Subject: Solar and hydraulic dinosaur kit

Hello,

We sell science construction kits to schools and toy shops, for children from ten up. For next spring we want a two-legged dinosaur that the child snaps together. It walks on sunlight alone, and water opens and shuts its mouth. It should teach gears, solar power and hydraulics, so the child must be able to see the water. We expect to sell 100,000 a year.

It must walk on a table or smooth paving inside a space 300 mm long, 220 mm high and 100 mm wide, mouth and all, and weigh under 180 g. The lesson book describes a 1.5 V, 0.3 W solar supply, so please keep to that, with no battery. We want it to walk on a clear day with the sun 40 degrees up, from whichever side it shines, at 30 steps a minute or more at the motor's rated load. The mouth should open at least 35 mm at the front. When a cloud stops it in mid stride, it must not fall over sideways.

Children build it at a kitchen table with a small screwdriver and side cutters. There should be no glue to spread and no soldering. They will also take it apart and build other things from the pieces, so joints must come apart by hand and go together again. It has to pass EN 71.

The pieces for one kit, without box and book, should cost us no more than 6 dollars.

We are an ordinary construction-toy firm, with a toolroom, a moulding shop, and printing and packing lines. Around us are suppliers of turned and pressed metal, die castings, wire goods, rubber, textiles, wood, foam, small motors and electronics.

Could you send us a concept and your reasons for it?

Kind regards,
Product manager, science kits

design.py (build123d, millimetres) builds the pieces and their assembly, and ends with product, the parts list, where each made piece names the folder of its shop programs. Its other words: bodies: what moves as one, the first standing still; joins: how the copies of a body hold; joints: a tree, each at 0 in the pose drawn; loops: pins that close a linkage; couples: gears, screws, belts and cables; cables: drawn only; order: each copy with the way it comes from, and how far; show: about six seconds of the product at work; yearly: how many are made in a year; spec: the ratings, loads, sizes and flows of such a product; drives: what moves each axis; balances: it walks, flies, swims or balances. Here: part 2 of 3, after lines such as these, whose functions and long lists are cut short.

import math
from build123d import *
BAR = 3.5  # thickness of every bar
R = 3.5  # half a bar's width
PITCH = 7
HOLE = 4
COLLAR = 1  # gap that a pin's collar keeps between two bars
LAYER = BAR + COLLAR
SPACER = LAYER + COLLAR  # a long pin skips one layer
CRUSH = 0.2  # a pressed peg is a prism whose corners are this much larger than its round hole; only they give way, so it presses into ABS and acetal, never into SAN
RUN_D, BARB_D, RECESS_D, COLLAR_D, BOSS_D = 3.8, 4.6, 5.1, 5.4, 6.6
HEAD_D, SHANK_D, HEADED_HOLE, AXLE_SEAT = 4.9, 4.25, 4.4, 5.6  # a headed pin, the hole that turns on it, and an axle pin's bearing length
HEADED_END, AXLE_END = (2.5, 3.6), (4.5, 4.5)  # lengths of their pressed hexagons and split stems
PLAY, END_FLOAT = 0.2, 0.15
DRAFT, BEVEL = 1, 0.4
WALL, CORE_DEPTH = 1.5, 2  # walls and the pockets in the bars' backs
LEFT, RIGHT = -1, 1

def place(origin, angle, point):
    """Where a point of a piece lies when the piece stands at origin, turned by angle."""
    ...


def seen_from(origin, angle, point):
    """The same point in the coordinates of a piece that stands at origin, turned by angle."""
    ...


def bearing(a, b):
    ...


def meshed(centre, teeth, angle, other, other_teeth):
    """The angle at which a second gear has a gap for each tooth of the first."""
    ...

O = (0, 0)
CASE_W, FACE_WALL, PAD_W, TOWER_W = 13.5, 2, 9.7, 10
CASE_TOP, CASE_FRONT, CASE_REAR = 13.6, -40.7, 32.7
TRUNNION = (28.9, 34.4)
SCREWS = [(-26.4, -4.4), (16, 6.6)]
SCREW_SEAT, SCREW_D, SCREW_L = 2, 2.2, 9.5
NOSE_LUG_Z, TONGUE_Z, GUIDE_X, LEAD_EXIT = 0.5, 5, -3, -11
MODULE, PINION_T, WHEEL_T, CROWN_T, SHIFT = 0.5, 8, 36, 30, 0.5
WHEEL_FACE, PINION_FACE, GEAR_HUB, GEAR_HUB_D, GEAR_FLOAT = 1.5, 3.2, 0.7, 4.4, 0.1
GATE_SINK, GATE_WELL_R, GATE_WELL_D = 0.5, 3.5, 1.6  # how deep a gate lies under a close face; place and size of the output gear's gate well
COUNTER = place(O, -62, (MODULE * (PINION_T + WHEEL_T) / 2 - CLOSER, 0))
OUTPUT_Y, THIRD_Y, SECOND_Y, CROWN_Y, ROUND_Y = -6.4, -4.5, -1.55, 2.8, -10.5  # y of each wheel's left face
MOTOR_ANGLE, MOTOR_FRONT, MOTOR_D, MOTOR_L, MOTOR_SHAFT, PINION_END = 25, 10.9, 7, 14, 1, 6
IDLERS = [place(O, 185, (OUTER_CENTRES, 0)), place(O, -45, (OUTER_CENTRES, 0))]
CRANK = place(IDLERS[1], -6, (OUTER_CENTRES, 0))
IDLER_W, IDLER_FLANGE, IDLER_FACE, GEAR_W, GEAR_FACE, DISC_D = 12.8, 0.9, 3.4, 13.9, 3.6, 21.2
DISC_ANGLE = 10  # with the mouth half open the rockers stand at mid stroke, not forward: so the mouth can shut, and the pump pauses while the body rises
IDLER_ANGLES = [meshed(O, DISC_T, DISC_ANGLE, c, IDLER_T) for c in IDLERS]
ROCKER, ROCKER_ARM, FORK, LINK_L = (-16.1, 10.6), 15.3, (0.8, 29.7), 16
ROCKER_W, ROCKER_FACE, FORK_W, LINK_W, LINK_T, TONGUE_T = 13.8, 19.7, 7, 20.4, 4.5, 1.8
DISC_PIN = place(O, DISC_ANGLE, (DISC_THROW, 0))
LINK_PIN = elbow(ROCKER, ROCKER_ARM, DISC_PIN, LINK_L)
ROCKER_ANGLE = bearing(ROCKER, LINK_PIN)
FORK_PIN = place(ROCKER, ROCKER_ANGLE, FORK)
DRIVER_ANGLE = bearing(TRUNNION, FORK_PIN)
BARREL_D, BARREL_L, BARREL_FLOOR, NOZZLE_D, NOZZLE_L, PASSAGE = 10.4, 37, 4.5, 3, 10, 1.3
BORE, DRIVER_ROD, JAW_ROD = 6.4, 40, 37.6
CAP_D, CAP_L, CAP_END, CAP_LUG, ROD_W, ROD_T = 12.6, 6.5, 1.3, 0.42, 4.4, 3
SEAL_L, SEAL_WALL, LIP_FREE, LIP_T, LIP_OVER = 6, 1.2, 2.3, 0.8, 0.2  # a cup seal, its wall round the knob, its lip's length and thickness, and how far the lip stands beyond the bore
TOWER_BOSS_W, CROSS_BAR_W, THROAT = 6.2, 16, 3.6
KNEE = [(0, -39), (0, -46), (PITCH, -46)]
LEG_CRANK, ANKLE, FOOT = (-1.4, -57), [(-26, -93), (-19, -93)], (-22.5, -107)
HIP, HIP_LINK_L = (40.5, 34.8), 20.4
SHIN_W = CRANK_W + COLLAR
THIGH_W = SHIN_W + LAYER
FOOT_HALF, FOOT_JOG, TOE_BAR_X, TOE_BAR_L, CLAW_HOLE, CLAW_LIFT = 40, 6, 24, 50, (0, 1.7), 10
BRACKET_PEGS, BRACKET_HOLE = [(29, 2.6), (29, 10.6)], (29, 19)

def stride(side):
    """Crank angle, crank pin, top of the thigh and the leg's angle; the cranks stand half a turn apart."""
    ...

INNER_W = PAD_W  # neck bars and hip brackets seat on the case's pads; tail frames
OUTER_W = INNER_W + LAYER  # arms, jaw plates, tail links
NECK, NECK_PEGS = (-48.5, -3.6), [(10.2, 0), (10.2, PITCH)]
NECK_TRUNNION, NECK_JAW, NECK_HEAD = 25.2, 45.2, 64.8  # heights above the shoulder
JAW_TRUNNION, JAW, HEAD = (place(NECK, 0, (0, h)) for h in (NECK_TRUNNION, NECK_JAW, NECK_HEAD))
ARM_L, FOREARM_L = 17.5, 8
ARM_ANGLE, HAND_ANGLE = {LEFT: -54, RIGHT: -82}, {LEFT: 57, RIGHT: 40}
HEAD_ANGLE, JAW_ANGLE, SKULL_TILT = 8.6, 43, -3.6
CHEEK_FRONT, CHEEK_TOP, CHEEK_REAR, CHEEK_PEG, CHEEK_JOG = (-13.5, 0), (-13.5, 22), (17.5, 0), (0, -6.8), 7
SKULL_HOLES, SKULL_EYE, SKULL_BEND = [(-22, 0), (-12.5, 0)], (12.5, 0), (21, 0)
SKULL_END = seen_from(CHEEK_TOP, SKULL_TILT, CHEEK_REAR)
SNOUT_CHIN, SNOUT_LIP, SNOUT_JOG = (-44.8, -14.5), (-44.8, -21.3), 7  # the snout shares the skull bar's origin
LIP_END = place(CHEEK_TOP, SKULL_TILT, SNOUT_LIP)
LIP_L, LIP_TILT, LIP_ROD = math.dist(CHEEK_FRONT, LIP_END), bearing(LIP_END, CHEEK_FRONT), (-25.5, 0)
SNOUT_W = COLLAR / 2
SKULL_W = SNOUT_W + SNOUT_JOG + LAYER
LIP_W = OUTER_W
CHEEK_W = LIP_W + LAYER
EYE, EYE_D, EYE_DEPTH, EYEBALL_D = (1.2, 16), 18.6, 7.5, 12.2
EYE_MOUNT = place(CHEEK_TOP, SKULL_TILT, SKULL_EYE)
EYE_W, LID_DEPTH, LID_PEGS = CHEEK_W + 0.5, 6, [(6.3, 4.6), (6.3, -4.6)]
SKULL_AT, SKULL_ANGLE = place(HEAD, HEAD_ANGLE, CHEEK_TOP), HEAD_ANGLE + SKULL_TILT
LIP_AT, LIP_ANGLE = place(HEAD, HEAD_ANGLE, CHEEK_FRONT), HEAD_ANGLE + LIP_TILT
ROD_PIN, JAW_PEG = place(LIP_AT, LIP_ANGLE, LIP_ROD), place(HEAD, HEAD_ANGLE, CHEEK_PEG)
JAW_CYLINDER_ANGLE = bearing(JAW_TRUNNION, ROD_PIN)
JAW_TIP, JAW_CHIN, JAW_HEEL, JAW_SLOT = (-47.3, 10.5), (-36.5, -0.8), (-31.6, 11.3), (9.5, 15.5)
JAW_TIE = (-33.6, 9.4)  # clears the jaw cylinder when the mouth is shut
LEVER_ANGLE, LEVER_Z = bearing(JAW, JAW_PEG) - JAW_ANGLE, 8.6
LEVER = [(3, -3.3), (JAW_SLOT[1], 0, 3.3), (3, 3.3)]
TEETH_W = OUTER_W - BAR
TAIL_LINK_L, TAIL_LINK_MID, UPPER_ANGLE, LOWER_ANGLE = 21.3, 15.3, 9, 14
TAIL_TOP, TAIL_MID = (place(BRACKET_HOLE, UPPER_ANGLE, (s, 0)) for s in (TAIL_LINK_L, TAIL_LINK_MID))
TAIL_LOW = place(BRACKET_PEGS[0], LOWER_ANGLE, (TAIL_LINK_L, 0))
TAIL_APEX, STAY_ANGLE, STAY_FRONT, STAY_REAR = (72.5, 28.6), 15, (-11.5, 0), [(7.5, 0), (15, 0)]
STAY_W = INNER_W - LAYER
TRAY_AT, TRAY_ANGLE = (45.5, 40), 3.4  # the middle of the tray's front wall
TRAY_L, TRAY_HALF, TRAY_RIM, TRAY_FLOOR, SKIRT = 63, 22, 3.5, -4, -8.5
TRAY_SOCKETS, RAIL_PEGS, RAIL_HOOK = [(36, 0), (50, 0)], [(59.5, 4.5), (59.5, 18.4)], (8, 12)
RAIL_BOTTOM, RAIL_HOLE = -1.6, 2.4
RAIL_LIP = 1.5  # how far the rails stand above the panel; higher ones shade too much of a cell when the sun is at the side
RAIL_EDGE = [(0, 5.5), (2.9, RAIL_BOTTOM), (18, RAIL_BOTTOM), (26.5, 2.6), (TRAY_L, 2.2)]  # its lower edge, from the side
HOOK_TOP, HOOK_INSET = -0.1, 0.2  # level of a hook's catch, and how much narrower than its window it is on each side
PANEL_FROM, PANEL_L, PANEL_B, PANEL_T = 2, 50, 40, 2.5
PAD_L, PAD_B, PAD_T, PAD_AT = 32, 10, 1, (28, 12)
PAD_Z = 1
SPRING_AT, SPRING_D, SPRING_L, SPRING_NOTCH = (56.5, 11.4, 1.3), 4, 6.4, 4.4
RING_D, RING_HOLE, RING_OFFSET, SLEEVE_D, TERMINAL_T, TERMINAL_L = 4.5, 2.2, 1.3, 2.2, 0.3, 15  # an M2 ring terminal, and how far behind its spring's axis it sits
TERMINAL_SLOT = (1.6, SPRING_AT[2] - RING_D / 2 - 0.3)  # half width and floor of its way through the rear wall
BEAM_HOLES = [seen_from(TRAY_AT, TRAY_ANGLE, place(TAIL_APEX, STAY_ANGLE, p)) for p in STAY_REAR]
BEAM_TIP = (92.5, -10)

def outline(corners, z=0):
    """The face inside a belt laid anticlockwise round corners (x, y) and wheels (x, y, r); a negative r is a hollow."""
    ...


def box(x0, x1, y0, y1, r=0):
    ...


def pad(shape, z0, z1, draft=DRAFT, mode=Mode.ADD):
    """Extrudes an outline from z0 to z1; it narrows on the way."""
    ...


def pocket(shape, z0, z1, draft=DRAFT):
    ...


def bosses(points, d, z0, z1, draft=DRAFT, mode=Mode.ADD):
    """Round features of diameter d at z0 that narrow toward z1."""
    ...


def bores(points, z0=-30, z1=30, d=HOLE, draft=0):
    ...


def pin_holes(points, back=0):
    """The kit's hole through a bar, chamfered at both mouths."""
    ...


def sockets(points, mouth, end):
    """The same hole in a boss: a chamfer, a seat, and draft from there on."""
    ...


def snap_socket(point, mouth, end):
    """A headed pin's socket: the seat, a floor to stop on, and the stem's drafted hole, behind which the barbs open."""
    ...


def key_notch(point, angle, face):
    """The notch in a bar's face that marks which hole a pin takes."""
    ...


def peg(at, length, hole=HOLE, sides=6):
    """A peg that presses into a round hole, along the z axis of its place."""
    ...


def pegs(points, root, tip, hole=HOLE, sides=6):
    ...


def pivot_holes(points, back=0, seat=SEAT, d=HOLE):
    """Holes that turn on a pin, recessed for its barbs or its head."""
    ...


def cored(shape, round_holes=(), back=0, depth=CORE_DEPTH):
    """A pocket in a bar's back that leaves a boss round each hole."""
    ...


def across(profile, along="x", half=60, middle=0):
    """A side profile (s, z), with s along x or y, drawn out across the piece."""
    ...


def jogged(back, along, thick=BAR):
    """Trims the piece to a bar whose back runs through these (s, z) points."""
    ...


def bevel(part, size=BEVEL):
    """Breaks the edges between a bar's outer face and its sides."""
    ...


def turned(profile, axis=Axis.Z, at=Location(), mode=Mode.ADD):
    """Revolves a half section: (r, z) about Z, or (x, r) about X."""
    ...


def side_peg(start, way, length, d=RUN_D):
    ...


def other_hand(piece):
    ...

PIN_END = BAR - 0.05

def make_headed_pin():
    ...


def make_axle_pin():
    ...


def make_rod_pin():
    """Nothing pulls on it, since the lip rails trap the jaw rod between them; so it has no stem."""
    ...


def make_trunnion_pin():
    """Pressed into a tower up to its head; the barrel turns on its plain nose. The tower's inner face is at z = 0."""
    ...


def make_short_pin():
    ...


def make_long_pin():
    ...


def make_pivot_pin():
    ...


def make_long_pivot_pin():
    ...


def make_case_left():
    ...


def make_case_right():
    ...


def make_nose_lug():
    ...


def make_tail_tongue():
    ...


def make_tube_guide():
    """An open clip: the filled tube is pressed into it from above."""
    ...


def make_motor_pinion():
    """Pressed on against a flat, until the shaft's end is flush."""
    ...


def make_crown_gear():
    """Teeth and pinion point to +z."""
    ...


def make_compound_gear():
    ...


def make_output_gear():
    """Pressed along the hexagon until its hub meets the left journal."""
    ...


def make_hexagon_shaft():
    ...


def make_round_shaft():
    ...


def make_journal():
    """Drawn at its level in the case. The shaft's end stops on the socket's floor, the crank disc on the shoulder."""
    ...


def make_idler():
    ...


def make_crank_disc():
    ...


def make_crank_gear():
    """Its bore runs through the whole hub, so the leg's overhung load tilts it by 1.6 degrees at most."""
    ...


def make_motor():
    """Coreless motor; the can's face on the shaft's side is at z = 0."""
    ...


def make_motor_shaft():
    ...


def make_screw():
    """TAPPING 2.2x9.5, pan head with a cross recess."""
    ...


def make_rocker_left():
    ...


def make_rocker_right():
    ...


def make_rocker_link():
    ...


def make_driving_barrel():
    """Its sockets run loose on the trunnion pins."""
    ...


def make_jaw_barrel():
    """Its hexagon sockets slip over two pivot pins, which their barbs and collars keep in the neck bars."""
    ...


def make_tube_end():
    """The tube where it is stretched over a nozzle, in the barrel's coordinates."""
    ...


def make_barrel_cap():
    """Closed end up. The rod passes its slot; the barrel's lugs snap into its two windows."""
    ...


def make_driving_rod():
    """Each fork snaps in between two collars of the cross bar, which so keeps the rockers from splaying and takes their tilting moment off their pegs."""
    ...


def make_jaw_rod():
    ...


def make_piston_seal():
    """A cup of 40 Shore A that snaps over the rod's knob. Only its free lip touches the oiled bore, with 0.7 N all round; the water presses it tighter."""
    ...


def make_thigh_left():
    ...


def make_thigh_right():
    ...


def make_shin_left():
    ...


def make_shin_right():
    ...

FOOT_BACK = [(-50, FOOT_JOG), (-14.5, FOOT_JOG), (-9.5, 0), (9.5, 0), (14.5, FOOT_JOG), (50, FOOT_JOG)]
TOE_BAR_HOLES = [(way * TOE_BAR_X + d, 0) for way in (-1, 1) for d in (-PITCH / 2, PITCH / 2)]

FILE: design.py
def make_foot_bar():
    ankle = [seen_from(FOOT, 0, q) for q in ANKLE]
    with BuildPart() as p:
        pad([(-FOOT_HALF, 0, R), (FOOT_HALF, 0, R), (PITCH, R), (*ankle[1], R), (*ankle[0], R), (-PITCH, R)], 0, FOOT_JOG + BAR)
        add(across([*FOOT_BACK, (50, FOOT_JOG + BAR), (12.8, FOOT_JOG + BAR), (7.8, BAR), (-7.8, BAR), (-12.8, FOOT_JOG + BAR), (-50, FOOT_JOG + BAR)]), mode=Mode.INTERSECT)
        for way in (-1, 1):
            cored(box(way * 33.8 - 2.6, way * 33.8 + 2.6, -2.1, 2.1, 0.8), back=FOOT_JOG)
            cored(box(way * 6.1 - 2.2, way * 6.1 + 2.2, -2.1, 2.1, 0.8))
        pin_holes([*ankle, (-PITCH / 2, PITCH + 0.7), (PITCH / 2, PITCH + 0.7), CLAW_HOLE])
        pin_holes([(-FOOT_HALF, 0), (FOOT_HALF, 0), *TOE_BAR_HOLES], FOOT_JOG)
        key_notch(TOE_BAR_HOLES[1], 0, FOOT_JOG + BAR)
        key_notch(TOE_BAR_HOLES[2], 180, FOOT_JOG + BAR)
    return p.part


def toe_bar():
    """Reaches along +y from a foot bar's back to beyond the robot's middle; its sole is at z = -R."""
    for way in (1, -1):
        pad(box(-6.6, 6.6, 0, 4), 0, way * R)
    with BuildPart() as blade:
        pad([(-2.8, 3), (2.8, 3), (2.8, TOE_BAR_L - 12), (0, TOE_BAR_L - 1.6, 1.6), (-2.8, TOE_BAR_L - 12)], 0, -R)
        add(across([(0, -R), (TOE_BAR_L + 1, -R), (TOE_BAR_L + 1, -2.2), (TOE_BAR_L - 14, 0), (0, 0)], "y"), mode=Mode.INTERSECT)
    add(blade.part)
    for x in (-PITCH / 2, PITCH / 2):
        peg(Pos(x, 1, 0) * Rot(90, 0, 0), BAR + 1.8)


def make_front_toe_bar():
    with BuildPart() as p:
        toe_bar()
    return p.part


def make_rear_toe_bar():
    with BuildPart() as p:
        toe_bar()
        bosses([(-PITCH / 2, 2), (PITCH / 2, 2)], 3.6, R, R + 4.2)
    return p.part


TOE_TIP = (-21.6, -1.4)
TOE = [(-8.6, 0.7), (-9.6, 8.6), (-16.8, 7.6), (-20.4, 4.4), TOE_TIP, (-18, -1), (-14.5, 0.5)]
TENON, TOE_T = (-13.6, -9.8, 3, 5.2), 3.4  # the tenon that joins a claw's two mouldings


def make_claw_left():
    with BuildPart() as p:
        pad([(0, 0, 3.6), (2.4, 4.4), (-6.4, 9.1), *TOE[2:], TOE[0], (-7.8, -2.6)], 0, BAR)
        bevel(p, 0.6)
        pin_holes([O])
        pocket(box(*TENON), 0, 2.4, 0)
    return p.part


def make_claw_right():
    return other_hand(make_claw_left())


def make_twin_toe_left():
    """Two more toes on a web. It stands upright: y runs inward from the claw's back."""
    x0, x1, z0, z1 = TENON
    with BuildPart() as p:
        for y in (COLLAR, 2 * COLLAR + TOE_T):
            pad(box(-23, -6, y, y + TOE_T), TOE_TIP[1], 10, 0.5)
        add(across(TOE), mode=Mode.INTERSECT)
        pad(box(x0 - 0.6, x1 + 0.6, 0, 2 * COLLAR + TOE_T + 1), z0 - 0.2, z1 + 0.6, 0)
        x, z, rib = (x0 + x1) / 2, (z0 + z1) / 2, CRUSH / 2
        ribbed = [(x0 - rib, z), (x0 + 0.15, z0 + 0.15), (x, z0 - rib), (x1 - 0.15, z0 + 0.15), (x1 + rib, z), (x1 - 0.15, z1 - 0.15), (x, z1 + rib), (x0 + 0.15, z1 - 0.15)]
        add(across(ribbed, half=1.1, middle=-1.1))
    return p.part


def make_twin_toe_right():
    return other_hand(make_twin_toe_left())


def make_hip_link():
    """From the hip bracket (origin) to the thigh."""
    with BuildPart() as p:
        pad([(0, 0, 3.8), (HIP_LINK_L, 0, R)], 0, BAR)
        bevel(p)
        pad(box(HIP_LINK_L - 3.4, HIP_LINK_L - 0.4, -5.4, 5.4), 0, 2.6)
        bosses([O], 7.3, BAR - BEVEL, AXLE_SEAT + 1.2)
        cored(box(4, HIP_LINK_L - PITCH - 3.4, -2.1, 2.1, 0.8), depth=1.6)
        pocket(box(4.4, HIP_LINK_L - PITCH - 3, -2.2, 2.2, 0.8), BAR, BAR - BEVEL)
        bosses([(HIP_LINK_L, 0)], 6, BAR - BEVEL, LAYER - PLAY)
        bosses([(HIP_LINK_L, 0)], 5.2, 0, LAYER - PLAY - sum(HEADED_END) + 0.05)
        pivot_holes([O], seat=AXLE_SEAT, d=HEADED_HOLE)
        snap_socket((HIP_LINK_L, 0), LAYER - PLAY, HEADED_END)
        pin_holes([(HIP_LINK_L - PITCH, 0)])
    return p.part


def make_hip_bracket_left():
    """Origin at its lowest hole."""
    holes = [seen_from(BRACKET_PEGS[0], 0, q) for q in (*BRACKET_PEGS, BRACKET_HOLE, HIP, place(HIP, 0, (0, PITCH)))]
    (x, hip), top = holes[3], holes[4]
    with BuildPart() as p:
        pad([(0, 0, R), (R, holes[2][1] - 1), (x + R, hip - 5), (*top, R), (x - R, hip - 2), (*holes[2], R)], 0, BAR)
        bevel(p)
        pad(box(x - 1.6, x + 1.6, top[1] + 2, top[1] + 5.4), 0, 2.8)
        bosses([holes[3]], BOSS_D, BAR - BEVEL, SHIN_W - PLAY - INNER_W)
        cored([(4, 19.4), (11.6, 28), (8.8, 29), (1.4, 20.4)])
        pin_holes([*holes[:3], top])
        snap_socket(holes[3], SHIN_W - PLAY - INNER_W, AXLE_END)
    return p.part


def make_hip_bracket_right():
    return other_hand(make_hip_bracket_left())


# ---- Neck and arms
NECK_BACK = [(-10, 0), (54, 0), (58.5, LAYER), (80, LAYER)]


def make_neck_bar_left():
    top = NECK_HEAD + PITCH
    with BuildPart() as p:
        pad([(0, 0, R), (*NECK_PEGS[0], R), (*NECK_PEGS[1], R), (7, 14, -R), (0, top, R)], 0, LAYER + BAR)
        jogged(NECK_BACK, "y")
        bevel(p)
        cored(box(-2.1, 2.1, NECK_TRUNNION + 4, NECK_JAW - 4, 0.8))
        pivot_holes([(0, NECK_TRUNNION)])
        pin_holes([O, (0, PITCH), (0, 18), (0, NECK_JAW), *NECK_PEGS])
        pin_holes([(0, NECK_HEAD), (0, top)], LAYER)
    return p.part


def make_neck_bar_right():
    return other_hand(make_neck_bar_left())


def make_arm_left():
    with BuildPart() as p:
        pad([(0, 0, R), (ARM_L - R, -R), (ARM_L, -FOREARM_L, R), (ARM_L, 0, R)], 0, BAR)
        bevel(p)
        pad(box(-2.4, 0.6, 2, 5.2), 0, 2.8)
        bosses([(ARM_L, 0)], 6, BAR - BEVEL, 8.5)
        pin_holes([O, (PITCH, 0), (ARM_L, -FOREARM_L)])
        bores([(ARM_L, 0)], 8.5, 0, 3.6, 0.5)
    return p.part


def make_arm_right():
    return other_hand(make_arm_left())


# ---- Head
CHEEK_BACK = [(-15, 0), (5, 0), (10.5, CHEEK_JOG), (30, CHEEK_JOG)]
REAR_BOSS = SKULL_W + BAR + SPACER - CHEEK_W


def make_cheek_left():
    """Origin at the head's hinge."""
    x = CHEEK_FRONT[0]
    with BuildPart() as p:
        pad([(x - R, -3), (-4.5, -10.2), (2.5, -10.2), (*CHEEK_REAR, 4), (x + 5.5, R), (x + R, 4.6), (*CHEEK_TOP, 3.8)], 0, CHEEK_JOG + BAR)
        jogged(CHEEK_BACK, "y")
        bevel(p)
        bosses([CHEEK_REAR], 6.8, BAR, REAR_BOSS + BAR)
        bosses([CHEEK_PEG], RUN_D, BAR, LEVER_Z + BAR - LAYER - 0.3, 0.5)
        cored([(-9.4, -2.6), (-9.4, -4.4), (-4.2, -8.6), (-3.8, -8.6), (-3.8, 2.1), (-9.4, 2.1)])
        pivot_holes([O])
        pivot_holes([CHEEK_TOP], CHEEK_JOG)
        pin_holes([CHEEK_FRONT, (10.2, 0)])
        sockets([CHEEK_REAR], REAR_BOSS, REAR_BOSS + BAR)
        bores([CHEEK_REAR], 0, REAR_BOSS, COLLAR_D + 0.5)
    return p.part


def make_cheek_right():
    return other_hand(make_cheek_left())


def make_skull_bar_left():
    """Origin where the cheek's upright holds it."""
    with BuildPart() as p:
        pad([(*SKULL_HOLES[0], R), (SKULL_BEND[0] - 1.9, -R), (*SKULL_END, R), (*SKULL_BEND, R)], 0, BAR)
        bevel(p)
        bosses([O], 6.6, BAR - BEVEL, CHEEK_W + CHEEK_JOG - SPACER - SKULL_W)
        way = bearing(SKULL_BEND, SKULL_END)
        side_peg((*place(SKULL_END, way, (-8, 2)), BAR / 2), (*place(O, way, (0, 1)), 0), 5.6, 3.2)
        for x0, x1 in ((-8.6, -3.9), (3.9, 8.6)):
            cored(box(x0, x1, -2.1, 2.1, 0.8))
        sockets([O], CHEEK_W + CHEEK_JOG - SPACER - SKULL_W, 0)
        pin_holes([*SKULL_HOLES, SKULL_EYE, SKULL_BEND, SKULL_END])
    return p.part


def make_skull_bar_right():
    return other_hand(make_skull_bar_left())


SNOUT_BACK = [(-30, 0), (-11.5, 0), (-6.2, SNOUT_JOG), (15, SNOUT_JOG)]


def make_snout_left():
    x, nostril, brow = SNOUT_LIP[0], (-44.2, 0), (-29.8, 0)
    with BuildPart() as p:
        pad([(*SKULL_HOLES[1], R), (-25, R), (-32.5, 9.6), (-39, 9.6), (x - R, 3), (*SNOUT_LIP, R), (x + R, -5.5), (-39, -R)], 0, SNOUT_JOG + BAR)
        jogged(SNOUT_BACK, "y")
        bevel(p)
        bosses([brow], 6.9, SNOUT_JOG, SNOUT_JOG + BAR + 7)
        cored([(-40.2, -2), (-33.8, -2), (-33.8, 4), (-28.6, 4.4), (-33, 8.1), (-38.6, 8.1), (-40.2, 6.8)], back=SNOUT_JOG)
        pin_holes([*SKULL_HOLES, nostril], SNOUT_JOG)
        pin_holes([SNOUT_CHIN, SNOUT_LIP])
        sockets([brow], SNOUT_JOG + BAR + 7, SNOUT_JOG + WALL)
    return p.part


def make_snout_right():
    return other_hand(make_snout_left())


def make_lip_rail_left():
    """Origin at the cheek."""
    with BuildPart() as p:
        pad([(-LIP_L, 0, R), (0, 0, R), (-4.5, 7.2), (-24, 7.2), (-33, R)], 0, BAR)
        bevel(p)
        bosses([(-LIP_L, 0)], BOSS_D, 0, SNOUT_W + BAR + SPACER - LIP_W)
        side_peg((-5.6, -2, BAR / 2), (0, -1, 0), 5.6, 3.2)
        cored([(-21.4, -2.1), (-8.2, -2.1), (-8.2, 0), (-4, 0), (-4, 4), (-5.4, 5.8), (-21.4, 5.8)])
        pivot_holes([LIP_ROD], d=HEADED_HOLE)
        pin_holes([O, (PITCH - LIP_L, 0)])
        sockets([(-LIP_L, 0)], SNOUT_W + BAR + SPACER - LIP_W, BAR)
        key_notch((-LIP_L, 0), 0, BAR)
    return p.part


def make_lip_rail_right():
    return other_hand(make_lip_rail_left())


EYE_PIN = (0, math.dist(EYE, EYE_MOUNT))
EYE_STEM, LID_HOLE = 3, 1.4  # holes for the eyeball's and the lid's pegs
EYE_FLOOR, EYE_ANGLE = 3, bearing(EYE, EYE_MOUNT) - 90


def make_eye_ring():
    """The lid's pegs stand about +y, as does the pin behind."""
    with BuildPart() as p:
        r = EYE_D / 2
        turned([(0, 0), (r, 0), (r - 0.1, EYE_DEPTH - 0.4), (r - 0.5, EYE_DEPTH), (EYEBALL_D / 2 + 0.9, EYE_DEPTH), (EYEBALL_D / 2 + 0.2, EYE_DEPTH - 1), (EYEBALL_D / 2 + 0.1, EYE_FLOOR), (0, EYE_FLOOR)])
        bosses([EYE_PIN], BOSS_D, 0, SKULL_W + LAYER - EYE_W)
        sockets([EYE_PIN], SKULL_W + LAYER - EYE_W, 1.6)
        bores([O], d=EYE_STEM)
        bores([place(O, 90, q) for q in LID_PEGS], EYE_DEPTH, EYE_DEPTH - 2.6, LID_HOLE)
    return p.part


def make_eyeball():
    r, rise = EYEBALL_D / 2, 3.4
    ball = (r * r + rise * rise) / (2 * rise)
    with BuildPart() as p:
        with BuildSketch(Plane.XZ):
            with BuildLine():
                Polyline((0, rise + 1), (0, 0), (1.65, 0), (1.7, rise - 0.75), (r - 1.5, 0.8), (r - 1.45, 0), (r, 0), (r, 1))
                RadiusArc((r, 1), (0, rise + 1), -ball)
            make_face()
        revolve(axis=Axis.Z)
        pocket(box(-r, r, r - GATE_SINK, r + 1), 0, rise, 0)  # a flat under the lid keeps the gate's stub off the ring's wall
        pegs([O], 0, -EYE_FLOOR, EYE_STEM)
    return p.part


def make_eyelid():
    """A hood over the ring's upper half; z = 0 lies on the ring's face."""
    r = EYE_D / 2 + 0.2
    with BuildPart() as p:
        bosses([O], 2 * r + 2.6, -LID_DEPTH, 1.3)
        bevel(p)
        bores([O], -LID_DEPTH, 0, 2 * r, DRAFT)
        pocket(box(-15, 15, -15, 1.2), 1.3, -LID_DEPTH)
        pegs([place(O, 90, q) for q in LID_PEGS], 0, -2.4, LID_HOLE, 4)
    return p.part


def make_jaw_plate_left():
    """Origin at its hinge. The slotted lever rides on the cheek's peg."""
    lever = Rot(0, 0, LEVER_ANGLE)
    with BuildPart() as p:
        pad([(7.7, -2.5, R), (0, 0, R), (-40.5, 14), (*JAW_TIP, 3.8), (-49, 3), (-44, -4.2), (-35, -6), (-15, -32.7, -30)], 0, BAR)
        pad([(-15.8, 6.6), (-40.2, 13.4), (*JAW_TIP, -6.4), (-48.2, 2.8), (-43.8, -3.8), (-35, -5.6), (-18.2, -2.2), (-15, 1.8)], BAR, 5.6)
        pad(outline([(0, 0, 3.9), (4.4, 0, 3.9)]).moved(lever), 0, LEVER_Z + BAR, 0.5)
        pad(outline(LEVER).moved(lever), LEVER_Z, LEVER_Z + BAR)
        pocket(outline([(s, 0, HOLE / 2 + 0.03) for s in JAW_SLOT]).moved(lever), LEVER_Z + BAR, LEVER_Z, 0.5)
        cored([(-22.6, -1.6), (-22.6, 0.8), (-32.4, 4.4), (-32.4, -3.8)], depth=4)
        cored([(-32.6, 6.6), (-32.6, 10.2), (-39, 11.8), (-40.2, 6.6), (-38.6, 3.6), (-34.6, 3.6)], depth=4)
        bores([place(O, LEVER_ANGLE, (5.3, 0))], 0, LEVER_Z + WALL, 2.8, 0.5)
        bores([O], 0, LAYER, COLLAR_D + 0.3, 0.5)
        pivot_holes([O], LAYER)
        pin_holes([(7.7, -2.5), (-12, 2), (-19, 4), (-28.5, 6.6), JAW_CHIN, JAW_TIP])
        pocket([(*JAW_CHIN, 3.2), (JAW_CHIN[0] - 3.2, -8), (JAW_CHIN[0] + 4.6, -8)], BAR, 6.4, -DRAFT)
    return p.part


def make_jaw_plate_right():
    return other_hand(make_jaw_plate_left())


ROW_PEG_LEVEL = 4


def make_tooth_plate_left():
    """Shares the jaw plate's origin. Its two ties meet those of the other side."""
    row, wide = Pos(-48.5, 19.2, 0) * Rot(0, 0, -13), 6.2
    teeth = [q for x in (16.6, 10, 3.4) for q in ((x + 5.4, 0), (x + 3.9, 4.2), (x + 1.5, 4.2), (x, 0))]
    with BuildPart() as p:
        pad([(*JAW_TIP, R), (*JAW_CHIN, R), (*JAW_HEEL, R), (-46.5, 17.4)], 0, BAR)
        pad(outline([(0, -2.6), (22.6, -2.6), *teeth, (0, 0)]).moved(row), 0, wide)
        side_peg((row * Pos(19.6, 0.2, wide)).position, (0, 0, 1), 3, 3.4)
        side_peg((row * Pos(21, -0.2, ROW_PEG_LEVEL)).position, row.x_axis.direction, 5.4, 3.4)
        bosses([JAW_TIP, JAW_TIE], 6.9, 0, COLLAR / 2 - TEETH_W)
        pegs([JAW_TIP, JAW_CHIN], BAR, 2 * BAR - 0.2)
        sockets([JAW_TIP, JAW_TIE], COLLAR / 2 - TEETH_W, 1.5)
    return p.part


def make_tooth_plate_right():
    return other_hand(make_tooth_plate_left())


# ---- Tail
def make_tail_link():
    with BuildPart() as p:
        pad([(0, 0, R), (TAIL_LINK_L + 2.3, 1.2 - R, 1.2), (TAIL_LINK_L + 2.3, R - 1.2, 1.2)], 0, BAR)
        bevel(p)
        for way in (1, -1):
            side_peg((9.5, way * 2.5, BAR / 2), (0, way, 0), 3, 2)
        cored(box(4, TAIL_LINK_MID - 4, -2.1, 2.1, 0.8))
        pin_holes([O, (TAIL_LINK_MID, 0), (TAIL_LINK_L, 0)])
    return p.part


def make_tail_frame_left():
    """Origin at its apex."""
    mid, top, low = (seen_from(TAIL_APEX, 0, q) for q in (TAIL_MID, TAIL_TOP, TAIL_LOW))
    stay = place(O, STAY_ANGLE, STAY_FRONT)
    with BuildPart() as p:
        pad([(*mid, R), (mid[0] + 2, mid[1] - 6), (*low, R), (-9.5, -15.5), (0, 0, R)], 0, BAR)
        bevel(p)
        pocket([(-22.3, -14.6, 0.8), (-13.6, -12.6, 0.8), (-9.6, -8.2, 0.8), (-22.3, -11.6, 0.8)], BAR, 0)
        bosses([stay], 6.6, BAR - BEVEL, 2 * BAR)
        bosses([mid, low], COLLAR_D, BAR, LAYER)
        pegs([mid, low], LAYER, LAYER + BAR - 0.2)
        bosses([low], 3.1, LAYER + BAR - 0.2, LAYER + BAR + 2.5)
        pin_holes([O, top])
        for mouth in (0, 2 * BAR):
            sockets([stay], mouth, BAR)
    return p.part


def make_tail_frame_right():
    return other_hand(make_tail_frame_left())


def make_tail_stay():
    with BuildPart() as p:
        pad([(*STAY_FRONT, R), (*STAY_REAR[1], R)], 0, BAR)
        bevel(p)
        cored(box(-7.8, -3.7, -2.1, 2.1, 0.8))
        pin_holes([STAY_FRONT, O, *STAY_REAR])
    return p.part


def make_tail_beam():
    """Drawn in the tray's side view; two posts carry the tray."""
    half, (front, rear) = STAY_W - COLLAR, (x for x, _ in TRAY_SOCKETS)
    with BuildPart() as p:
        for way in (1, -1):
            pad([(*BEAM_HOLES[0], R), (43, -13.3), (*BEAM_TIP, R), (60, -6.2), (rear + 3.5, TRAY_FLOOR), (front - 3.5, TRAY_FLOOR)], 0, way * 2.1)
            bosses([*BEAM_HOLES, BEAM_TIP, (80, -9.7)], BOSS_D, 0, way * half)
            sockets([*BEAM_HOLES, BEAM_TIP, (80, -9.7)], way * half, 0)
            pocket(box(60, 75.5, -11.2, -7.6, 0.8), way * 2.1, way * 0.7)
        for x in (front, rear):
            peg(Pos(x, TRAY_FLOOR - 1, 0) * Rot(-90, 0, 0), 1 + PIN_END)
    return p.part


# ---- Solar module: x runs to the rear, z up from the tray's side pegs
PANEL_Z = PAD_Z + PAD_T


def make_tray():
    floor, plan = TRAY_FLOOR + WALL, box(0, TRAY_L, -TRAY_HALF, TRAY_HALF, 1.5)
    (px, py), (sx, sy, _) = PAD_AT, SPRING_AT
    with BuildPart() as p:
        pad(plan, 0, TRAY_RIM)
        pad(plan, 0, TRAY_FLOOR)
        for way in (1, -1):
            with BuildPart():
                pad(box(6, 46, way * (TRAY_HALF - 0.9) - 0.9, way * (TRAY_HALF - 0.9) + 0.9), 0, SKIRT)
                add(across([(9, TRAY_FLOOR), (21, SKIRT), (28, SKIRT), (42, TRAY_FLOOR), (42, 0), (9, 0)]), mode=Mode.INTERSECT)
        pocket(box(WALL, TRAY_L - WALL, WALL - TRAY_HALF, TRAY_HALF - WALL, 0.5), TRAY_RIM, floor)
        pad(box(-2.2, 1, -4, 4), 0, 2)
        for way in (1, -1):
            y = way * py
            pad(box(px - PAD_L / 2 - 0.5, px + PAD_L / 2 + 0.5, y - PAD_B / 2 - 0.5, y + PAD_B / 2 + 0.5), floor, PAD_Z)
            pocket(box(px - PAD_L / 2 + 1, px + PAD_L / 2 - 1, y - PAD_B / 2 + 1, y + PAD_B / 2 - 1), TRAY_FLOOR, PAD_Z - WALL)
            bosses([(x, way * y) for x, y in RAIL_PEGS], 4.8, floor, TRAY_RIM)
            bores([(x, way * y) for x, y in RAIL_PEGS], TRAY_RIM, floor, RAIL_HOLE, 0.5)
            for x in (40.5, 47.5):
                side_peg((x, way * (TRAY_HALF - 1), 0), (0, way, 0), 5)
            pocket(box(RAIL_HOOK[0] - 0.3, RAIL_HOOK[1] + 0.3, way * TRAY_HALF - 0.6, way * TRAY_HALF + 0.6), SKIRT, 0, 0)
            pad(box(sx - SPRING_D / 2 - 1.3, sx - SPRING_D / 2 - 0.1, way * sy - SPRING_L / 2, way * sy + SPRING_L / 2), floor, PANEL_Z - 0.2)  # backs the spring as the ring goes in
            pocket(box(TRAY_L - 2, TRAY_L + 1, way * sy - TERMINAL_SLOT[0], way * sy + TERMINAL_SLOT[0]), TRAY_RIM, TERMINAL_SLOT[1])
        bosses(TRAY_SOCKETS, 7.6, floor, 0.6)
        sockets(TRAY_SOCKETS, TRAY_FLOOR, 0.6)
    return p.part


def make_rail_right():
    """Holds down the panel along one side, and the ends of its spring, whose middle a notch leaves open; a hook at the front, two pegs at the rear."""
    inner, outer, (h0, h1) = PANEL_B / 2 - 1, TRAY_HALF + 2, RAIL_HOOK
    top = PANEL_Z + PANEL_T + RAIL_LIP
    side = [*RAIL_EDGE, (TRAY_L, top), (1, top)]
    with BuildPart() as p:
        pad([(-1, inner), (PANEL_FROM + PANEL_L - 1, inner), (PANEL_FROM + PANEL_L - 1, 1), (TRAY_L + 1, 1), (TRAY_L + 1, outer), (-1, outer)], RAIL_BOTTOM, 11)
        add(across(side), mode=Mode.INTERSECT)
        add(across([(outer + 1, top - 1.6), (outer + 1, top + 1), (outer - 1.6, top + 1)], "y", 80), mode=Mode.SUBTRACT)
        pocket(box(-2, TRAY_L + 2, 0, TRAY_HALF + 0.2), RAIL_BOTTOM, TRAY_RIM)
        pocket(box(-2, PANEL_FROM + PANEL_L + 0.3, 0, PANEL_B / 2 + 0.3), 0, PANEL_Z + PANEL_T + 0.05)
        pocket(box(SPRING_AT[0] - SPRING_D / 2 + 0.2, TRAY_L + 2, SPRING_AT[1] - SPRING_NOTCH / 2, SPRING_AT[1] + SPRING_NOTCH / 2), 11, 0)
        pocket(box(h0, h1, TRAY_HALF - 0.9, TRAY_HALF + 0.2), 11, HOOK_TOP, 0)
        add(across([(TRAY_HALF + 0.5, RAIL_BOTTOM), (TRAY_HALF + 0.5, HOOK_TOP), (TRAY_HALF - 0.45, HOOK_TOP), (TRAY_HALF - 0.45, -0.5), (TRAY_HALF + 0.2, RAIL_BOTTOM)], "y", (h1 - h0) / 2 - HOOK_INSET, (h0 + h1) / 2))
        pegs(RAIL_PEGS, TRAY_RIM, 0.3, RAIL_HOLE, 4)
    return p.part


def make_rail_left():
    with BuildPart() as p:
        add(make_rail_right().mirror(Plane.XZ))
    return p.part


def make_foam_pad():
    with BuildPart() as p:
        pad(box(-PAD_L / 2, PAD_L / 2, -PAD_B / 2, PAD_B / 2, 0.5), 0, PAD_T, 0)
    return p.part


def make_panel():
    """Three cells side by side, in series, under resin."""
    with BuildPart() as p:
        pad(box(0, PANEL_L, -PANEL_B / 2, PANEL_B / 2), 0, PANEL_T, 0)
        pocket(box(PANEL_L / 2 - 0.8, PANEL_L / 2 + 0.8, 1.5 - PANEL_B / 2, PANEL_B / 2 - 1.5), PANEL_T, PANEL_T - 0.1, 0)
        for y in (-PANEL_B / 6, PANEL_B / 6):
            pocket(box(1, PANEL_L - 1, y - 0.25, y + 0.25), PANEL_T, PANEL_T - 0.1, 0)
    return p.part


def make_bus_ribbon():
    with BuildPart() as p:
        pad(box(-0.8, 0.8, 1.5 - PANEL_B / 2, PANEL_B / 2 - 1.5), 0, 0.15, 0)
    return p.part


def make_terminal_spring():
    """A close-wound coil along z. The lead's ring, pushed in through the rail's notch, wedges two round turns apart and is pinched there; the leg is soldered to the panel."""
    reach = SPRING_AT[0] - PANEL_FROM - PANEL_L
    with BuildPart() as p:
        for way in (1, -1):
            with Locations(*[(0, 0, way * (TERMINAL_T / 2 + 0.2 + 0.45 * k)) for k in range(7)]):
                Torus(SPRING_D / 2 - 0.25, 0.25)
        pad(box(-1.7, -1.2, 0.8, 1.3), -SPRING_L / 2, SPRING_L / 2, 0)
        pad(box(-reach, -1.5, 0.8, 1.3), -0.25, 0.25, 0)
    return p.part


def make_ring_terminal():
    with BuildPart() as p:
        pad([(0, 0, RING_D / 2), (4, -0.9), (7, -0.9), (7, 0.9), (4, 0.9)], -TERMINAL_T / 2, TERMINAL_T / 2, 0)
        bores([O], d=RING_HOLE)
        side_peg((6, 0, 0), (1, 0, 0), TERMINAL_L - 6, SLEEVE_D)
    return p.part


SIDES = (LEFT, RIGHT)
NAME = {LEFT: "left", RIGHT: "right"}
TOE_END = place(*stride(LEFT)[2:], (FOOT[0] - FOOT_HALF, FOOT[1]))
STANCE = Pos(0, 0, R - TOE_END[1])
TRAY = STANCE * Pos(TRAY_AT[0], 0, TRAY_AT[1]) * Rot(0, -TRAY_ANGLE, 0)
UPRIGHT = Rot(-90, 0, 0)


def flank(side, level, at=O, angle=0):
    """The place of a flat piece whose back lies at that level; on the right it is the mirrored piece's."""
    return STANCE * Pos(at[0], side * level, at[1]) * Rot(90, 0, 0) * Rot(0, 0, angle) * Rot(0, 180 * (side == RIGHT), 0)


def turned_over(side, level, at=O, angle=0):
    """The same for a piece that is symmetric about its x axis and serves on both sides."""
    return flank(side, level, at, angle) * Rot(0, 0, 180 * (side == RIGHT))


def on_leg(side, level, point=O, angle=0):
    _, _, top, lean = stride(side)
    return flank(side, level, place(top, lean, point), lean + angle)


def world(point, y=0):
    return tuple((STANCE * Pos(point[0], y, point[1])).position)


def heading(angle):
    return math.cos(math.radians(angle)), 0, math.sin(math.radians(angle))


THIRD_ANGLE = meshed(O, WHEEL_T, DISC_ANGLE, COUNTER, PINION_T)
SECOND_ANGLE = meshed(COUNTER, WHEEL_T, THIRD_ANGLE, O, PINION_T)
CROWN_ANGLE = meshed(O, WHEEL_T, SECOND_ANGLE, COUNTER, PINION_T)
MOTOR = Plane(origin=world(place(COUNTER, MOTOR_ANGLE, (MOTOR_FRONT, 0))), x_dir=(0, 1, 0), z_dir=heading(MOTOR_ANGLE + 180)).location
MOTOR_PINION = MOTOR * Pos(0, 0, MOTOR_FRONT - PINION_END - PINION_FACE) * Rot(0, 0, 180 / PINION_T - (CROWN_ANGLE - MOTOR_ANGLE) * CROWN_T / PINION_T)
CAP = Plane(origin=(BARREL_L + CAP_END - CAP_L, 0, 0), x_dir=(0, -1, 0), z_dir=(1, 0, 0)).location
DRIVER, DRIVER_EYE = (flank(LEFT, 0, at, DRIVER_ANGLE) for at in (TRUNNION, FORK_PIN))
BITER, BITER_EYE = (flank(LEFT, 0, at, JAW_CYLINDER_ANGLE) for at in (JAW_TRUNNION, ROD_PIN))
WRIST = {side: place(NECK, ARM_ANGLE[side], (ARM_L, -FOREARM_L)) for side in SIDES}
PAW = place(FOOT, 0, CLAW_HOLE)
EYE_AT = place(HEAD, HEAD_ANGLE, EYE)
SPRINGS = [TRAY * Pos(SPRING_AT[0], side * SPRING_AT[1], SPRING_AT[2]) * Rot(90, 0, 0) for side in SIDES]
TERMINALS = [at * Pos(RING_OFFSET, 0, 0) for at in SPRINGS]


def claw_places(side):
    """Hand, then foot."""
    return [flank(side, OUTER_W + LAYER, WRIST[side], HAND_ANGLE[side]), on_leg(side, THIGH_W + LAYER, PAW, -CLAW_LIFT)]


def handed(piece, side, number=1):
    return f"{piece} {NAME[side]}-{number}"


def paired(piece, side, pair=0):
    return f"{piece}-{2 * pair + (1 if side == LEFT else 2)}"

def pin_table(side):
    """Rows: kind, station, the face that the pin is pressed into (its level), place, inner piece, outer piece."""
    _, crank_pin, top, lean = stride(side)
    case, neck, arm, shin, thigh, cheek, skull, snout, lip, jaw, bracket, frame = (
        handed(n, side) for n in ("Case", "Neck bar", "Arm", "Shin", "Thigh", "Cheek", "Skull bar", "Snout", "Lip rail", "Jaw plate", "Hip bracket", "Tail frame"))
    foot, crank, hip, stay, upper = (paired(n, side) for n in ("Foot bar", "Crank gear", "Hip link", "Tail stay", "Tail link"))
    stay_front = place(TAIL_APEX, STAY_ANGLE, STAY_FRONT)
    rows = [
        ("Axle pin", "axle", CASE_W, CRANK, case, crank),
        ("Headed pin", "crank", SHIN_W - PLAY, crank_pin, crank, shin),
        ("Trunnion pin", "trunnion", TOWER_BOSS_W, TRUNNION, case, None),
        ("Headed pin", "thigh", THIGH_W - PLAY, top, hip, thigh),
        ("Axle pin", "hip", SHIN_W - PLAY, HIP, bracket, hip),
        ("Pivot pin", "head", OUTER_W + BAR, HEAD, neck, cheek),
        ("Long pivot pin", "jaw", INNER_W + BAR, JAW, neck, jaw),
        ("Pivot pin", "barrel", INNER_W - COLLAR, JAW_TRUNNION, "Jaw barrel-1", neck),
        ("Rod pin", "rod", LIP_W - PLAY, ROD_PIN, "Jaw rod-1", lip),
        ("Long pivot pin", "brow", CHEEK_W + CHEEK_JOG - SPACER, SKULL_AT, skull, cheek),
        ("Long pin", "nape", SKULL_W + BAR, place(HEAD, HEAD_ANGLE, CHEEK_REAR), skull, cheek),
        ("Long pin", "lip", SNOUT_W + BAR, place(HEAD, HEAD_ANGLE, LIP_END), snout, lip),
        ("Short pin", "cheek", LIP_W + BAR, LIP_AT, lip, cheek),
        ("Short pin", "eye", SKULL_W + BAR, place(HEAD, HEAD_ANGLE, EYE_MOUNT), skull, paired("Eye ring", side)),
        *[("Short pin", "snout", SKULL_W - COLLAR, place(SKULL_AT, SKULL_ANGLE, q), snout, skull) for q in SKULL_HOLES],
        ("Short pin", "shoulder", INNER_W + BAR, NECK, neck, arm),
        ("Short pin", "wrist", OUTER_W + BAR, WRIST[side], arm, handed("Claw", side)),
        *[("Short pin", "knee", SHIN_W + BAR, place(top, lean, q), shin, thigh) for q in KNEE],
        *[("Short pin", "ankle", SHIN_W + BAR, place(top, lean, q), shin, foot) for q in ANKLE],
        ("Short pin", "paw", THIGH_W + BAR, place(top, lean, PAW), foot, handed("Claw", side, 2)),
        *[("Long pin", "toe", THIGH_W + FOOT_JOG + BAR, place(top, lean, (FOOT[0] + x, FOOT[1])), foot, None) for x in (-FOOT_HALF, FOOT_HALF)],
        ("Short pin", "tail root", INNER_W + BAR, BRACKET_HOLE, bracket, upper),
        ("Short pin", "tail top", INNER_W + BAR, TAIL_TOP, frame, upper),
        ("Short pin", "lead", INNER_W + 2 * BAR, stay_front, frame, None),
        *[("Short pin", "stay", STAY_W + BAR, q, stay, frame) for q in (stay_front, TAIL_APEX)],
        *[("Short pin", "beam", STAY_W - COLLAR, place(TAIL_APEX, STAY_ANGLE, q), "Tail beam-1", stay) for q in STAY_REAR]]
    if side == RIGHT:
        rows += [("Short pin", "chin", -COLLAR / 2, place(SKULL_AT, SKULL_ANGLE, SNOUT_CHIN), "Snout left-1", snout),
                 *[("Short pin", "teeth", -COLLAR / 2, place(JAW, JAW_ANGLE, q), "Tooth plate left-1", "Tooth plate right-1") for q in (JAW_TIP, JAW_TIE)]]
    return rows


PINS = []
for side in SIDES:
    for kind, station, level, point, inner, outer in pin_table(side):
        at = flank(side, level, point, JAW_CYLINDER_ANGLE if station == "barrel" else 0)
        PINS.append(dict(name=f"{kind}-{sum(q['kind'] == kind for q in PINS) + 1}", kind=kind, station=station, side=side, place=at, inner=inner, outer=outer))


def pin_places(kind):
    return [q["place"] for q in PINS if q["kind"] == kind]


def pins(side, *stations):
    return [q["name"] for q in PINS if q["side"] == side and q["station"] in stations]


if __name__ == "__main__":
    short_pin, long_pin, pivot, long_pivot = make_short_pin(), make_long_pin(), make_pivot_pin(), make_long_pivot_pin()
    headed, axle_pin, rod_pin, trunnion_pin, seal = make_headed_pin(), make_axle_pin(), make_rod_pin(), make_trunnion_pin(), make_piston_seal()
    compound_gear, journal, idler, crank_disc, crank_gear, screw = make_compound_gear(), make_journal(), make_idler(), make_crank_disc(), make_crank_gear(), make_screw()
    rocker_link, cap, hip_link, foot_bar, front_toe_bar, rear_toe_bar = make_rocker_link(), make_barrel_cap(), make_hip_link(), make_foot_bar(), make_front_toe_bar(), make_rear_toe_bar()
    claw_left, claw_right, twin_toe_left, twin_toe_right = make_claw_left(), make_claw_right(), make_twin_toe_left(), make_twin_toe_right()
    eye_ring, eyeball, eyelid, tail_link, tail_stay = make_eye_ring(), make_eyeball(), make_eyelid(), make_tail_link(), make_tail_stay()
    tube_end, foam_pad, terminal_spring, ring_terminal = make_tube_end(), make_foam_pad(), make_terminal_spring(), make_ring_terminal()
    assembly = Compound(children=[
        flank(LEFT, 0) * make_case_left(),  # Case left-1
        flank(RIGHT, 0) * make_case_right(),  # Case right-1
        *[flank(RIGHT, SCREW_SEAT, at) * screw for at in SCREWS],  # Screw
        STANCE * Pos(CASE_FRONT, 0, NOSE_LUG_Z) * Rot(0, 0, 180) * make_nose_lug(),  # Nose lug-1
        STANCE * Pos(CASE_REAR, 0, TONGUE_Z) * make_tail_tongue(),  # Tail tongue-1
        STANCE * Pos(GUIDE_X + BAR, 0, CASE_TOP) * Rot(0, -90, 0) * make_tube_guide(),  # Tube guide-1
        MOTOR * make_motor(),  # Motor-1
        MOTOR * make_motor_shaft(),  # Motor shaft-1
        MOTOR_PINION * make_motor_pinion(),  # Motor pinion-1
        flank(LEFT, -CROWN_Y, COUNTER, CROWN_ANGLE) * make_crown_gear(),  # Crown gear-1
        turned_over(RIGHT, SECOND_Y, O, SECOND_ANGLE) * compound_gear,  # Compound gear-1
        turned_over(RIGHT, THIRD_Y, COUNTER, THIRD_ANGLE) * compound_gear,  # Compound gear-2
        turned_over(RIGHT, OUTPUT_Y, O, DISC_ANGLE) * make_output_gear(),  # Output gear-1
        flank(LEFT, 0, O, DISC_ANGLE) * make_hexagon_shaft(),  # Hexagon shaft-1
        flank(RIGHT, ROUND_Y, COUNTER) * make_round_shaft(),  # Round shaft-1
        *[turned_over(s, 0, O, DISC_ANGLE) * journal for s in SIDES],  # Journal
        *[turned_over(s, GEAR_W, O, DISC_ANGLE) * crank_disc for s in SIDES],  # Crank disc
        *[turned_over(s, IDLER_W, at, angle) * idler for at, angle in zip(IDLERS, IDLER_ANGLES) for s in SIDES],  # Idler
        *[turned_over(s, GEAR_W, CRANK, stride(s)[0]) * crank_gear for s in SIDES],  # Crank gear
        *[turned_over(s, LINK_W, DISC_PIN, bearing(DISC_PIN, LINK_PIN)) * rocker_link for s in SIDES],  # Rocker link
        flank(LEFT, 0, ROCKER, ROCKER_ANGLE) * make_rocker_left(),  # Rocker left-1
        flank(RIGHT, 0, ROCKER, ROCKER_ANGLE) * make_rocker_right(),  # Rocker right-1
        DRIVER * make_driving_barrel(),  # Driving barrel-1
        DRIVER_EYE * make_driving_rod(),  # Driving rod-1
        DRIVER_EYE * Pos(SEAL_L - DRIVER_ROD, 0, 0) * Rot(0, -90, 0) * seal,  # Driving seal-1
        BITER * make_jaw_barrel(),  # Jaw barrel-1
        BITER_EYE * make_jaw_rod(),  # Jaw rod-1
        BITER_EYE * Pos(SEAL_L - JAW_ROD, 0, 0) * Rot(0, -90, 0) * seal,  # Jaw seal-1
        *[at * CAP * cap for at in (DRIVER, BITER)],  # Barrel cap
        *[at * tube_end for at in (DRIVER, BITER)],  # Tube end
        flank(LEFT, INNER_W, BRACKET_PEGS[0]) * make_hip_bracket_left(),  # Hip bracket left-1
        flank(RIGHT, INNER_W, BRACKET_PEGS[0]) * make_hip_bracket_right(),  # Hip bracket right-1
        *[turned_over(s, SHIN_W, HIP, bearing(HIP, stride(s)[2])) * hip_link for s in SIDES],  # Hip link
        on_leg(LEFT, THIGH_W) * make_thigh_left(),  # Thigh left-1
        on_leg(RIGHT, THIGH_W) * make_thigh_right(),  # Thigh right-1
        on_leg(LEFT, SHIN_W) * make_shin_left(),  # Shin left-1
        on_leg(RIGHT, SHIN_W) * make_shin_right(),  # Shin right-1
        *[on_leg(s, THIGH_W, FOOT) * foot_bar for s in SIDES],  # Foot bar
        *[on_leg(s, THIGH_W + FOOT_JOG, (FOOT[0] - TOE_BAR_X, FOOT[1])) * UPRIGHT * front_toe_bar for s in SIDES],  # Front toe bar
        *[on_leg(s, THIGH_W + FOOT_JOG, (FOOT[0] + TOE_BAR_X, FOOT[1])) * UPRIGHT * rear_toe_bar for s in SIDES],  # Rear toe bar
        *[at * claw_left for at in claw_places(LEFT)],  # Claw left
        *[at * claw_right for at in claw_places(RIGHT)],  # Claw right
        *[at * UPRIGHT * twin_toe_left for at in claw_places(LEFT)],  # Twin toe left
        *[at * UPRIGHT * twin_toe_right for at in claw_places(RIGHT)],  # Twin toe right
        flank(LEFT, INNER_W, NECK) * make_neck_bar_left(),  # Neck bar left-1
        flank(RIGHT, INNER_W, NECK) * make_neck_bar_right(),  # Neck bar right-1
        flank(LEFT, OUTER_W, NECK, ARM_ANGLE[LEFT]) * make_arm_left(),  # Arm left-1
        flank(RIGHT, OUTER_W, NECK, ARM_ANGLE[RIGHT]) * make_arm_right(),  # Arm right-1
        flank(LEFT, CHEEK_W, HEAD, HEAD_ANGLE) * make_cheek_left(),  # Cheek left-1
        flank(RIGHT, CHEEK_W, HEAD, HEAD_ANGLE) * make_cheek_right(),  # Cheek right-1
        flank(LEFT, SKULL_W, SKULL_AT, SKULL_ANGLE) * make_skull_bar_left(),  # Skull bar left-1
        flank(RIGHT, SKULL_W, SKULL_AT, SKULL_ANGLE) * make_skull_bar_right(),  # Skull bar right-1
        flank(LEFT, SNOUT_W, SKULL_AT, SKULL_ANGLE) * make_snout_left(),  # Snout left-1
        flank(RIGHT, SNOUT_W, SKULL_AT, SKULL_ANGLE) * make_snout_right(),  # Snout right-1
        flank(LEFT, LIP_W, LIP_AT, LIP_ANGLE) * make_lip_rail_left(),  # Lip rail left-1
        flank(RIGHT, LIP_W, LIP_AT, LIP_ANGLE) * make_lip_rail_right(),  # Lip rail right-1
        *[flank(s, EYE_W, EYE_AT, HEAD_ANGLE + EYE_ANGLE) * eye_ring for s in SIDES],  # Eye ring
        *[flank(s, EYE_W + EYE_FLOOR, EYE_AT) * eyeball for s in SIDES],  # Eyeball
        *[flank(s, EYE_W + EYE_DEPTH, EYE_AT, HEAD_ANGLE + EYE_ANGLE) * eyelid for s in SIDES],  # Eyelid
        flank(LEFT, OUTER_W, JAW, JAW_ANGLE) * make_jaw_plate_left(),  # Jaw plate left-1
        flank(RIGHT, OUTER_W, JAW, JAW_ANGLE) * make_jaw_plate_right(),  # Jaw plate right-1
        flank(LEFT, TEETH_W, JAW, JAW_ANGLE) * make_tooth_plate_left(),  # Tooth plate left-1
        flank(RIGHT, TEETH_W, JAW, JAW_ANGLE) * make_tooth_plate_right(),  # Tooth plate right-1
        *[turned_over(s, OUTER_W, at, angle) * tail_link for at, angle in ((BRACKET_HOLE, UPPER_ANGLE), (BRACKET_PEGS[0], LOWER_ANGLE)) for s in SIDES],  # Tail link
        flank(LEFT, INNER_W, TAIL_APEX) * make_tail_frame_left(),  # Tail frame left-1
        flank(RIGHT, INNER_W, TAIL_APEX) * make_tail_frame_right(),  # Tail frame right-1
        *[turned_over(s, STAY_W, TAIL_APEX, STAY_ANGLE) * tail_stay for s in SIDES],  # Tail stay
        flank(LEFT, 0, TRAY_AT, TRAY_ANGLE) * make_tail_beam(),  # Tail beam-1
        TRAY * make_tray(),  # Tray-1
        TRAY * make_rail_left(),  # Rail left-1
        TRAY * make_rail_right(),  # Rail right-1
        *[TRAY * Pos(PAD_AT[0], s * PAD_AT[1], PAD_Z) * foam_pad for s in SIDES],  # Foam pad
        TRAY * Pos(PANEL_FROM, 0, PANEL_Z) * make_panel(),  # Panel-1
        TRAY * Pos(PANEL_FROM + PANEL_L / 2, 0, PANEL_Z + PANEL_T - 0.1) * make_bus_ribbon(),  # Bus ribbon-1
        *[at * terminal_spring for at in SPRINGS],  # Terminal spring
        *[at * ring_terminal for at in TERMINALS],  # Ring terminal
        *[at * short_pin for at in pin_places("Short pin")],  # Short pin
        *[at * long_pin for at in pin_places("Long pin")],  # Long pin
        *[at * pivot for at in pin_places("Pivot pin")],  # Pivot pin
        *[at * long_pivot for at in pin_places("Long pivot pin")],  # Long pivot pin
        *[at * headed for at in pin_places("Headed pin")],  # Headed pin
        *[at * axle_pin for at in pin_places("Axle pin")],  # Axle pin
        *[at * rod_pin for at in pin_places("Rod pin")],  # Rod pin
        *[at * trunnion_pin for at in pin_places("Trunnion pin")],  # Trunnion pin
    ])


# ---- Pieces and what they are made of
BLUE, YELLOW, WHITE, BLACK = "#27489c plastic", "#f3d630 plastic", "#e9e8e6 plastic", "#1d1c20 plastic"
TUBE_FINISH = "#5fc4dc plastic"
ABS, ACETAL = "ABS", "acetal (POM)"


def both(*pieces):
    return [f"{n} {NAME[s]}" for n in pieces for s in SIDES]


MADE = [
    (ABS, BLUE, [*both("Case", "Shin", "Claw", "Twin toe", "Neck bar", "Cheek", "Skull bar", "Snout", "Tail frame"), "Eyeball", "Tail beam", "Tray"]),
    (ABS, YELLOW, [*both("Rocker", "Thigh", "Hip bracket", "Arm", "Lip rail", "Tooth plate", "Rail"), "Nose lug", "Tail tongue", "Tube guide", "Driving rod", "Jaw rod",
                   "Hip link", "Front toe bar", "Rear toe bar", "Eye ring", "Tail stay"]),
    (ABS, WHITE, [*both("Jaw plate"), "Barrel cap", "Foot bar", "Eyelid", "Tail link"]),
    (ACETAL, BLACK, ["Short pin", "Long pin", "Pivot pin", "Long pivot pin", "Headed pin", "Rod pin", "Trunnion pin"]),
    (ACETAL, WHITE, ["Journal", "Output gear", "Crank disc", "Crank gear", "Rocker link"]),
    ("PA6", BLACK, ["Axle pin"]),
    ("PA6", YELLOW, ["Motor pinion", "Idler"]),
    (ACETAL, "#d22b20 plastic", ["Crown gear"]),
    (ACETAL, "#58b532 plastic", ["Compound gear"]),
    ("SAN", "#3fc1d6 clear plastic", ["Driving barrel", "Jaw barrel"]),
    ("rubber NBR", "red rubber", ["Driving seal", "Jaw seal"]),
    ("foam", "white foam", ["Foam pad"]),
    ("stainless steel 304", "stainless steel", ["Hexagon shaft", "Round shaft"])]
FOLDERS = {"Driving seal": "piston_seal", "Jaw seal": "piston_seal"}  # one moulding serves both cylinders
MOTOR_UNIT, PANEL_UNIT = "coreless DC motor 7 x 14, 1.5 V 0.3 W, 6 ohm, 12000 rpm, with leads", "solar panel 50 x 40, 1.5 V 200 mA, with spring terminals"
BOUGHT = {
    "Screw": {"bought": "TAPPING 2.2x9.5"},
    "Motor": {"bought": MOTOR_UNIT, "finish": "nickel steel", "material": "steel", "grams": 2.4},
    "Motor shaft": {"bought": MOTOR_UNIT, "finish": "stainless steel", "material": "steel", "grams": 0.1},
    "Panel": {"bought": PANEL_UNIT, "finish": "#3c3e4c plastic", "material": "epoxy laminate", "grams": 8},
    "Bus ribbon": {"bought": PANEL_UNIT, "finish": "tin", "material": "copper", "grams": 0.1},
    "Terminal spring": {"bought": PANEL_UNIT, "finish": "nickel steel", "material": "spring steel", "grams": 0.2, "flexible": True},
    "Tube end": {"bought": "silicone tube 4 x 2, 150 long", "finish": TUBE_FINISH, "material": "silicone", "grams": 0.8},
    "Ring terminal": {"bought": "crimp ring terminal M2, 4.5 across, with heat-shrink sleeve", "finish": "tin", "material": "brass", "grams": 0.1}}

# ---- What moves as one, what is joined, and how it moves
BODIES = {
    "torso": ["Case left-1"],
    "rotor": ["Motor shaft-1", "Motor pinion-1"], "crown": ["Crown gear-1"], "second gear": ["Compound gear-1"], "third gear": ["Compound gear-2"],
    "output": ["Hexagon shaft-1", "Output gear-1", "Journal-1", "Journal-2", "Crank disc-1", "Crank disc-2"],
    "driving barrel": ["Driving barrel-1", "Barrel cap-1", "Tube end-1"], "driving rod": ["Driving rod-1", "Driving seal-1"],
    "jaw barrel": ["Jaw barrel-1", "Barrel cap-2", "Tube end-2"], "jaw rod": ["Jaw rod-1", "Jaw seal-1"],
    "head": [f"{n}-1" for n in both("Cheek", "Skull bar", "Snout", "Lip rail")] + [paired(n, s) for n in ("Eye ring", "Eyeball", "Eyelid") for s in SIDES],
    "jaw": [f"{n}-1" for n in both("Jaw plate", "Tooth plate")]}
JOINS = [["Motor pinion-1", "Motor shaft-1", "press"], ["Output gear-1", "Hexagon shaft-1", "press"],
         ["Barrel cap-1", "Driving barrel-1", "snap"], ["Barrel cap-2", "Jaw barrel-1", "snap"],
         ["Tube end-1", "Driving barrel-1", "press"], ["Tube end-2", "Jaw barrel-1", "press"],
         ["Driving seal-1", "Driving rod-1", "snap"], ["Jaw seal-1", "Jaw rod-1", "snap"], ["Tray-1", "Tail beam-1", "press"],
         ["Bus ribbon-1", "Panel-1", "glue"]]  # the panel comes with its ribbon soldered to the cells under the resin
ACROSS = (0, -1, 0)


def hinge(name, on, moves, point, y=0):
    return {"name": name, "type": "hinge", "on": on, "moves": moves, "at": world(point, y), "axis": ACROSS}


def mesh(follows, drive, ratio, wheel, driver):
    return {"follows": follows, "drive": drive, "ratio": ratio, "between": [wheel, driver]}


STAGE = -WHEEL_T / PINION_T
JOINTS = [
    hinge("output", "torso", "output", O), hinge("third gear", "torso", "third gear", COUNTER, THIRD_Y),
    hinge("second gear", "torso", "second gear", O, SECOND_Y), hinge("crown", "torso", "crown", COUNTER, CROWN_Y),
    {"name": "rotor", "type": "hinge", "on": "torso", "moves": "rotor", "at": tuple(MOTOR.position), "axis": heading(MOTOR_ANGLE + 180)},
    hinge("driving barrel", "torso", "driving barrel", TRUNNION), hinge("jaw barrel", "torso", "jaw barrel", JAW_TRUNNION),
    {"name": "driving piston", "type": "slide", "on": "driving barrel", "moves": "driving rod", "at": world(place(TRUNNION, DRIVER_ANGLE, (25, 0))), "axis": heading(DRIVER_ANGLE)},
    {"name": "jaw piston", "type": "slide", "on": "jaw barrel", "moves": "jaw rod", "at": world(place(JAW_TRUNNION, JAW_CYLINDER_ANGLE, (25, 0))), "axis": heading(JAW_CYLINDER_ANGLE)},
    hinge("head", "torso", "head", HEAD), hinge("jaw", "torso", "jaw", JAW)]
